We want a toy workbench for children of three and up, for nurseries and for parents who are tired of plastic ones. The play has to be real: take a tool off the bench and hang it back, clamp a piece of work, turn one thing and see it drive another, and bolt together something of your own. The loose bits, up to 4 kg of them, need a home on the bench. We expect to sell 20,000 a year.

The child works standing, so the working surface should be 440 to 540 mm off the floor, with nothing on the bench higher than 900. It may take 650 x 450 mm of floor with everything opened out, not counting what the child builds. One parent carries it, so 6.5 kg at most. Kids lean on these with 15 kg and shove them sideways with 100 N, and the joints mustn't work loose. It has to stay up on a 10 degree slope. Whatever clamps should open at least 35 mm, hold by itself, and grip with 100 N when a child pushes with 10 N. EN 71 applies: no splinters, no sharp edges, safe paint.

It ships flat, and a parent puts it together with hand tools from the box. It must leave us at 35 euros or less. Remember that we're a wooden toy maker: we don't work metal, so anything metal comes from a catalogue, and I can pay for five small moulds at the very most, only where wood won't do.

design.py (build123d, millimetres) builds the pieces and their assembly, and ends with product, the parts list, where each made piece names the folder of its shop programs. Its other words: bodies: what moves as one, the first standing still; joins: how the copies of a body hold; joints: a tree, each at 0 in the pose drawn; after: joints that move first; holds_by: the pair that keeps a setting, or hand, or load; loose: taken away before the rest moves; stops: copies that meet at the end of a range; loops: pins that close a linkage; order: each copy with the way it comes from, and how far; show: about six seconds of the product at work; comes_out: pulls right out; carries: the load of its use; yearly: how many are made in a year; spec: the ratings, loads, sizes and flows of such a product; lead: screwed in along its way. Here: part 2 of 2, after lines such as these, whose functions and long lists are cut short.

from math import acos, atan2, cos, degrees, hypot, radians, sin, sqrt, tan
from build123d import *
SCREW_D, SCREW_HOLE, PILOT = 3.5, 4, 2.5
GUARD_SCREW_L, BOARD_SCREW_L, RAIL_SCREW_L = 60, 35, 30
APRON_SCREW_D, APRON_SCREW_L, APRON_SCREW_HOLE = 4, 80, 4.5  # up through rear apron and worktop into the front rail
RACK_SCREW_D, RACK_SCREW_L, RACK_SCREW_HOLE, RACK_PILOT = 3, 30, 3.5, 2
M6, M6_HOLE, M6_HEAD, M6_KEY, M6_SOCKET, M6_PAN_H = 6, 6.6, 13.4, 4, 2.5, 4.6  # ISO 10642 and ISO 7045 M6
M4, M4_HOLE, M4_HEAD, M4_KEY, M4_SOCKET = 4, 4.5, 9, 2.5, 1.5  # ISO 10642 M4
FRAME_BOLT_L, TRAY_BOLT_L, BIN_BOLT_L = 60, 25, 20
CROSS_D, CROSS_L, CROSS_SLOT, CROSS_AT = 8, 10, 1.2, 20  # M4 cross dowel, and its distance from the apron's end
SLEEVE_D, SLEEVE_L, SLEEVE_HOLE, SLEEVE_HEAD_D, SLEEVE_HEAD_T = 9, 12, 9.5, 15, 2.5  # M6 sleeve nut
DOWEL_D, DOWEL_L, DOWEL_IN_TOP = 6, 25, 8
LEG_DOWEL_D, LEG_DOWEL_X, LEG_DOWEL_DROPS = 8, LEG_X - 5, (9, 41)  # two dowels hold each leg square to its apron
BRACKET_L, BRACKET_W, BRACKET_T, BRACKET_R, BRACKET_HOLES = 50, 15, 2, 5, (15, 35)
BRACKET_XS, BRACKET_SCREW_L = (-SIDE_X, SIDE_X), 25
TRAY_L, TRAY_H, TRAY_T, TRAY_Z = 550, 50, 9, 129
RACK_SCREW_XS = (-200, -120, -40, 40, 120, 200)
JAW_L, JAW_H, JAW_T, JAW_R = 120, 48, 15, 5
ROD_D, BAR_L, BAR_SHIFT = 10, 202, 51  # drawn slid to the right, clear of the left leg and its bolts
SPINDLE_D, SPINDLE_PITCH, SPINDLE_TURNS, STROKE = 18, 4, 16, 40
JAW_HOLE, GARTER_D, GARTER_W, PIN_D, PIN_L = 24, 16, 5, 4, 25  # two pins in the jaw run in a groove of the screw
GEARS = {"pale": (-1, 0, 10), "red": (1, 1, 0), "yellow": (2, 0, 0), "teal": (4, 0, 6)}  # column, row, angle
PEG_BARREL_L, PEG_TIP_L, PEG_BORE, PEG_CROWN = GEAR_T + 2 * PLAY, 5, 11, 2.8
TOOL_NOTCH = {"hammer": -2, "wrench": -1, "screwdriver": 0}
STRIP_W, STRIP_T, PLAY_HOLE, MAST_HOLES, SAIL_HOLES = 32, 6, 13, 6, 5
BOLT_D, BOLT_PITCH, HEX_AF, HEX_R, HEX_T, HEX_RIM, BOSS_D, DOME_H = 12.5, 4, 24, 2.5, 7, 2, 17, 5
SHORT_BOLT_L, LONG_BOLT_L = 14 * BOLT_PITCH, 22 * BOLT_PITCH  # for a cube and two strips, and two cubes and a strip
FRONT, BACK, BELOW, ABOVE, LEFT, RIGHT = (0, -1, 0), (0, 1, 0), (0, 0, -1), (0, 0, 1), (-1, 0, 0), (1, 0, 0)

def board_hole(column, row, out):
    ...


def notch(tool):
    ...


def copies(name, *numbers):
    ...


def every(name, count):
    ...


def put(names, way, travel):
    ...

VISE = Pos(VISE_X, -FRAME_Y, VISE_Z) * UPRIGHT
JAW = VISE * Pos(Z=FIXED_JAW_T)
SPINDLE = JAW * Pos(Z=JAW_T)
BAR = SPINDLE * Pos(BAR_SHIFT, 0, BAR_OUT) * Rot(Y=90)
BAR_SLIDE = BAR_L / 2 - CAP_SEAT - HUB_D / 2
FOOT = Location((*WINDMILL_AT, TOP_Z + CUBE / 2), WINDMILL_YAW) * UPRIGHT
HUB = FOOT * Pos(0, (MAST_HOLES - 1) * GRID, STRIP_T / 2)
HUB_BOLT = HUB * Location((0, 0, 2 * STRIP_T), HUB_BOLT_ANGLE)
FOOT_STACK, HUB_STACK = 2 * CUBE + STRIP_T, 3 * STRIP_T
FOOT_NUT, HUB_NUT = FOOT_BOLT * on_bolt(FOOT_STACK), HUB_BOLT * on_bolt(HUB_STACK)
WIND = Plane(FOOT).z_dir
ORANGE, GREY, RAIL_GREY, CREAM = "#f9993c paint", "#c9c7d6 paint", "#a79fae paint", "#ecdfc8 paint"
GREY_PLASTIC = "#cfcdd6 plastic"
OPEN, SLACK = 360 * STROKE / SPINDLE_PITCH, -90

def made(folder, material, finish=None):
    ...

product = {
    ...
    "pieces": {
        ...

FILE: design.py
        "Tray side": made("tray_side", "plywood", CREAM),
        "Tray end": made("tray_end", "plywood", CREAM),
        "Tray floor": made("tray_floor", "MDF", "maple"),
        "Front rail": made("front_rail", "pine", RAIL_GREY),
        "Rear rail": made("rear_rail", "pine", RAIL_GREY),
        "Pegboard": made("pegboard", "plywood", "maple"),
        "Rack": made("rack", "plywood", "maple"),
        "Bin back": made("bin_back", "plywood", GREY),

        "Bin front": made("bin_front", "plywood", GREY),
        "Bin side": made("bin_side", "plywood", GREY),
        "Bin floor": made("bin_floor", "plywood", GREY),
        "Fixed jaw": made("fixed_jaw", "beech", GREY),
        "Moving jaw": made("moving_jaw", "plywood", GREY),
        "Stop guard": made("stop_guard", "beech"),
        "Guide rod": made("guide_rod", "beech"),
        "Vise screw": made("vise_screw", "beech", ORANGE),
        "End stop": made("end_stop", "beech"),
        "Handle bar": made("handle_bar", "beech", "maple"),
        "Handle cap": made("handle_cap", "beech", ORANGE),
        "Pale gear": made("large_gear", "plywood", "#c2dfe0 paint"),
        "Teal gear": made("large_gear", "plywood", "#1192ad paint"),
        "Red gear": made("small_gear", "plywood", "#e9564c paint"),
        "Yellow gear": made("small_gear", "plywood", "#f8dd45 paint"),
        "Peg": made("peg", "PP", "#d6ced3 plastic"),
        "Saw": made("saw", "plywood", "#ddd3cb paint"),
        "Hammer head": made("hammer_head", "beech", "#e8443f paint"),
        "Hammer handle": made("hammer_handle", "beech"),
        "Wrench": made("wrench", "plywood", "#d5d5e6 paint"),
        "Screwdriver grip": made("screwdriver_grip", "beech", ORANGE),
        "Screwdriver blade": made("screwdriver_blade", "beech"),
        "Cube": made("cube", "beech"),
        "Block": made("block", "beech"),
        "Mast": made("mast", "plywood", "#f8bd8a paint"),
        "Grey sail": made("sail", "plywood", "#dde2e0 paint"),
        "Blue sail": made("sail", "plywood", "#84b9cc paint"),
        "Short strip": made("short_strip", "plywood", "beech"),
        "Long bolt": made("long_bolt", "ABS", GREY_PLASTIC),
        "Short bolt": made("short_bolt", "ABS", GREY_PLASTIC),
        "Play nut": made("play_nut", "ABS", GREY_PLASTIC),
        "Dowel": {"bought": f"beech dowel {DOWEL_D} x {DOWEL_L}", "material": "beech", "finish": "beech", "grams": 0.5},
        "Leg dowel": {"bought": f"beech dowel {LEG_DOWEL_D} x {DOWEL_L}", "material": "beech", "finish": "beech", "grams": 0.9},
        "Vise pin": {"bought": f"beech dowel {PIN_D} x {PIN_L}", "material": "beech", "finish": "beech", "grams": 0.2},
        "Frame bolt": {"bought": f"ISO10642 M4x{FRAME_BOLT_L}", "finish": "zinc steel"},
        "Cross dowel": {"bought": f"furniture barrel nut M4, {CROSS_D} x {CROSS_L}", "material": "steel", "finish": "zinc steel", "grams": 3,
                        "threads": [{"male": False, "d": M4, "pitch": 0.7, "from": [0, 0, CROSS_D / 2], "to": [0, 0, -CROSS_D / 2]}]},
        "Guard screw": {"bought": f"WOOD {SCREW_D}x{GUARD_SCREW_L}"},
        "Apron screw": {"bought": f"WOOD {APRON_SCREW_D}x{APRON_SCREW_L}"},
        "Board screw": {"bought": f"WOOD {SCREW_D}x{BOARD_SCREW_L}"},
        "Rail screw": {"bought": f"WOOD {SCREW_D}x{RAIL_SCREW_L}"},
        "Rack screw": {"bought": f"WOOD {RACK_SCREW_D}x{RACK_SCREW_L}"},
        "Wall bracket": {"bought": f"furniture angle bracket {BRACKET_L} x {BRACKET_L} x {BRACKET_W}", "material": "steel",
                         "finish": "zinc steel", "grams": 22},
        "Bracket screw": {"bought": f"WOOD {SCREW_D}x{BRACKET_SCREW_L}"},
        "Tray bolt": {"bought": f"ISO10642 M6x{TRAY_BOLT_L}", "finish": "zinc steel"},
        "Bin bolt": {"bought": f"ISO7045 M6x{BIN_BOLT_L}"},
        "Sleeve nut": {"bought": f"furniture sleeve nut M6 x {SLEEVE_L}", "material": "steel", "finish": "zinc steel", "grams": 4,
                       "threads": [{"male": False, "d": M6, "pitch": 1, "from": [0, 0, 0], "to": [0, 0, -SLEEVE_L]}]},
    },
    "bodies": {
        "frame": ["Worktop-1"],
        "spindle": ["Vise screw-1", "End stop-1", "Vise pin-3"],
        "handle": ["Handle bar-1", *every("Handle cap", 2)],
        "jaw": ["Moving jaw-1", *every("Guide rod", 2), *every("Vise pin", 2)],
        **{f"{name} gear": [f"{name.title()} gear-1"] for name in GEARS},
        "hammer": ["Hammer head-1", "Hammer handle-1"],
        "wrench": ["Wrench-1"],
        "screwdriver": ["Screwdriver grip-1", "Screwdriver blade-1"],
        "foot nut": ["Play nut-1"],
        "hub nut": ["Play nut-2"],
        "grey sail": ["Grey sail-1"],
        "blue sail": ["Blue sail-1"],
    },
    "joins": [
        *[[pin, "Worktop-1", "glue"] for pin in every("Dowel", 8)],
        *[[pin, apron, "glue"] for pin, apron in zip(every("Dowel", 8), 2 * ["Front apron-1", "Rear apron-1"] + 2 * every("Side apron", 2))],
        *[[apron, "Worktop-1", "glue"] for apron in ("Front apron-1", "Rear apron-1", *every("Side apron", 2))],
        *[[pin, apron, "glue"] for pin, apron in zip(every("Leg dowel", 8), 4 * ["Front apron-1"] + 4 * ["Rear apron-1"])],
        *[[side, end, "glue"] for side in every("Tray side", 2) for end in every("Tray end", 2)],
        *[[piece, wall, "glue"] for piece in ("Bin floor-1", *every("Bin side", 2)) for wall in ("Bin back-1", "Bin front-1")],
        ["Fixed jaw-1", "Front apron-1", "glue"],
        *[[rod, "Moving jaw-1", "glue"] for rod in every("Guide rod", 2) + every("Vise pin", 2)],
        *[[end, "Handle bar-1", "glue"] for end in every("Handle cap", 2)],
        *[[piece, "Vise screw-1", "glue"] for piece in ("End stop-1", "Vise pin-3")],
        ["Vise pin-3", "End stop-1", "glue"],
        *[[pin, "Pegboard-1", "snap"] for pin in every("Peg", 5)],  # a detent that lets go at about 10 N
        ["Hammer handle-1", "Hammer head-1", "glue"],
        ["Screwdriver blade-1", "Screwdriver grip-1", "glue"],
        ["Saw-1", "Peg-5", "rests"],
        *[[foot, "Worktop-1", "rests"] for foot in every("Cube", 2)],  # the windmill stands loose and topples at about 6.5 degrees
        *[[spare, "Tray floor-1", "rests"] for spare in ("Block-1", "Short strip-1")],
        *[[spare, "Bin floor-1", "rests"] for spare in copies("Short bolt", 2, 3) + copies("Play nut", 3, 4)],
        ["Short bolt-3", "Play nut-3", "rests"],
    ],
    "joints": [
        {"name": "vise", "type": "screw", "on": "frame", "moves": "spindle", "at": SPINDLE.position, "axis": FRONT,
         "pitch": SPINDLE_PITCH, "range": [0, OPEN]},
        {"name": "jaw", "type": "slide", "on": "frame", "moves": "jaw", "at": SPINDLE.position, "axis": FRONT, "range": [0, STROKE]},
        {"name": "handle", "type": "turn-slide", "on": "spindle", "moves": "handle", "at": BAR.position, "axis": RIGHT,
         "range": [-BAR_SLIDE - BAR_SHIFT, BAR_SLIDE - BAR_SHIFT]},
        *[{"name": f"{name} gear", "type": "hinge", "on": "frame", "moves": f"{name} gear", "axis": FRONT,
           "at": board_hole(column, row, PEG_BARREL_L / 2).position} for name, (column, row, _) in GEARS.items()],
        *[{"name": tool, "type": "slide", "on": "frame", "moves": tool, "at": notch(tool).position, "axis": FRONT,
           "range": [0, 60], "loose": True} for tool in TOOL_NOTCH],
        {"name": "foot nut", "type": "screw", "on": "frame", "moves": "foot nut", "at": FOOT_NUT.position, "axis": WIND,
         "pitch": BOLT_PITCH, "range": [-360 * (LONG_BOLT_L - FOOT_STACK) / BOLT_PITCH, 0], "comes_out": True},
        {"name": "hub nut", "type": "screw", "on": "frame", "moves": "hub nut", "at": HUB_NUT.position, "axis": WIND,
         "pitch": BOLT_PITCH, "range": [-360 * (SHORT_BOLT_L - HUB_STACK) / BOLT_PITCH, 0], "comes_out": True},
        # The nut clamps the sails as they are set; a quarter turn slack, they spin on the bolt
        {"name": "grey sail", "type": "hinge", "on": "frame", "moves": "grey sail", "at": (HUB * Pos(Z=STRIP_T / 2)).position,
         "axis": WIND, "after": {"hub nut": SLACK}, "holds_by": ["Grey sail-1", "Mast-1"]},
        {"name": "blue sail", "type": "hinge", "on": "frame", "moves": "blue sail", "at": (HUB_BOLT * Pos(Z=-STRIP_T / 2)).position,
         "axis": WIND, "after": {"hub nut": SLACK}, "holds_by": ["Blue sail-1", "Short bolt-1"]},
    ],

    "loops": [{"between": ["jaw", "spindle"], "at": (JAW * Pos(Z=JAW_T / 2)).position, "axis": FRONT}],
    "stops": [
        {"joint": "jaw", "at": 0, "between": ["Moving jaw-1", "Fixed jaw-1"]},
        {"joint": "vise", "at": OPEN, "between": ["End stop-1", "Fixed jaw-1"]},
        {"joint": "handle.slide", "at": BAR_SLIDE - BAR_SHIFT, "between": ["Handle cap-1", "Vise screw-1"]},
        {"joint": "handle.slide", "at": -BAR_SLIDE - BAR_SHIFT, "between": ["Handle cap-2", "Vise screw-1"]},
    ],
    "order": [
        {"group": "tray", "steps": [
            {"put": ["Tray floor-1"]}, put(["Tray side-1"], BACK, 20), put(["Tray side-2"], FRONT, 20),
            put(["Tray end-1"], LEFT, 20), put(["Tray end-2"], RIGHT, 20)]},
        {"group": "bin", "steps": [
            {"put": ["Bin back-1"]}, put(["Bin floor-1"], FRONT, 20), put(every("Bin side", 2), FRONT, 60), put(["Bin front-1"], FRONT, 20)]},
        {"group": "vise", "steps": [
            {"put": ["Moving jaw-1"]}, put(["Vise screw-1"], FRONT, 110), put(every("Vise pin", 2), BELOW, 50),
            {**put(["Fixed jaw-1"], BACK, 84), "lead": SPINDLE_PITCH, "at": VISE.position},
            put(every("Guide rod", 2), BACK, 50), put(["End stop-1"], BACK, 20), put(["Vise pin-3"], ABOVE, 40),
            put(["Handle bar-1"], RIGHT, 100), put(["Handle cap-1"], LEFT, 20), put(["Handle cap-2"], RIGHT, 20)]},
        {"group": "front", "steps": [
            {"put": ["Front apron-1"]}, put(["@vise"], FRONT, 70), put(["Stop guard-1"], BACK, 50), put(every("Guard screw", 2), BACK, 70)]},
        {"group": "board", "steps": [
            {"put": ["Pegboard-1"]}, put(["Rack-1"], FRONT, 20), put(every("Rack screw", len(RACK_SCREW_XS)), BACK, 30),
            put(["Front rail-1"], FRONT, 20), put(["Rear rail-1"], BACK, 20), put(every("Board screw", 4), BACK, 40)]},
        {"group": "hammer", "steps": [{"put": ["Hammer head-1"]}, put(["Hammer handle-1"], BELOW, 30)]},
        {"group": "screwdriver", "steps": [{"put": ["Screwdriver grip-1"]}, put(["Screwdriver blade-1"], BELOW, 30)]},
        {"group": "windmill", "steps": [
            {"put": ["Long bolt-1"]}, put(["Cube-1"], -WIND, 100), put(["Mast-1"], -WIND, 60), put(["Cube-2"], -WIND, 60),
            {**put(["Play nut-1"], -WIND, 16), "lead": BOLT_PITCH, "at": FOOT.position},
            {"group": "sails", "steps": [{"put": ["Short bolt-1"]}, put(["Blue sail-1"], -WIND, 60), put(["Grey sail-1"], -WIND, 60)]},
            put(["@sails"], WIND, 60), {**put(["Play nut-2"], -WIND, 40), "lead": BOLT_PITCH, "at": HUB.position}]},

        {"put": ["Worktop-1"]}, put(every("Dowel", 8), BELOW, 20), put(every("Side apron", 2), BELOW, 30),
        put(["Rear apron-1"], BELOW, 60), put(["@front"], BELOW, 70),
        put(copies("Leg dowel", 1, 2, 3, 4), FRONT, 30), put(copies("Leg dowel", 5, 6, 7, 8), BACK, 30),
        put(copies("Cross dowel", 1, 2, 7, 8), RIGHT, 20), put(copies("Cross dowel", 3, 4, 5, 6), LEFT, 20),
        put(["@bin"], FRONT, 50), put(["Sleeve nut-5"], BACK, 20), put(["Bin bolt-1"], FRONT, 60),
        put(["Left leg-1", "Right leg-1"], FRONT, 40), put(copies("Frame bolt", 1, 2, 3, 4), FRONT, 70),
        put(["@tray"], BACK, 40), {"put": copies("Sleeve nut", 1, 2), "path": [[0, 20, 0], [0, 0, 50], [-TRAY_L, 0, 0]]},
        put(copies("Tray bolt", 1, 2), FRONT, 30),
        put(["Left leg-2", "Right leg-2"], BACK, 40), put(copies("Frame bolt", 5, 6, 7, 8), BACK, 70),
        {"put": copies("Sleeve nut", 3, 4), "path": [[0, -20, 0], [0, 0, 50], [-TRAY_L, 0, 0]]}, put(copies("Tray bolt", 3, 4), BACK, 30),
        put(every("Wall bracket", 2), ABOVE, 40), put(every("Bracket screw", 2), ABOVE, 40),
        put(["@board"], ABOVE, 20), put(every("Apron screw", 3), BELOW, 90), put(every("Rail screw", 3), BELOW, 40),
        put([f"{name.title()} gear-1" for name in GEARS], FRONT, 50), put(every("Peg", 5), FRONT, 50),
        {"put": ["Saw-1"], "path": [[12, 0, 15], [0, -50, 0]]},
        put(["@hammer"], FRONT, 50), put(["Wrench-1"], FRONT, 50), put(["@screwdriver"], FRONT, 50),
        put(["@windmill"], ABOVE, 40), put(["Block-1", "Short strip-1"], ABOVE, 60),
        *[{"put": [nut], "path": [[0, -10, 0], [0, 0, 20], [0, -60, 0]]} for nut in copies("Play nut", 4, 3)],
        {"put": ["Short bolt-2"], "path": [[0, 0, 20], [0, -70, 0]]},
        {"put": ["Short bolt-3"], "path": [[0, 0, 5], [0, -20, 15], [0, -50, 0]]},
    ],
    "show": [
        {"move": {"vise": OPEN * 3 / 4, "hub nut": SLACK, **dict.fromkeys(TOOL_NOTCH, 50)}, "seconds": 2},
        {"move": {"pale gear": 240, "red gear": -360, "yellow gear": 360, "teal gear": -240, "grey sail": 360, "blue sail": 360},
         "seconds": 2.5},
        {"move": {"vise": 0, "hub nut": 0, **dict.fromkeys(TOOL_NOTCH, 0)}, "seconds": 2},
    ],
    "carries": [{"on": ["Worktop-1"], "newtons": 200}, {"on": ["Tray floor-1"], "newtons": 50}],
    "spec": {"use": "toy", "grams": 5830,
             "work": [{"drive": "vise", "by": "hand", "out": "jaw", "travel": STROKE, "newtons": 100}]},
}
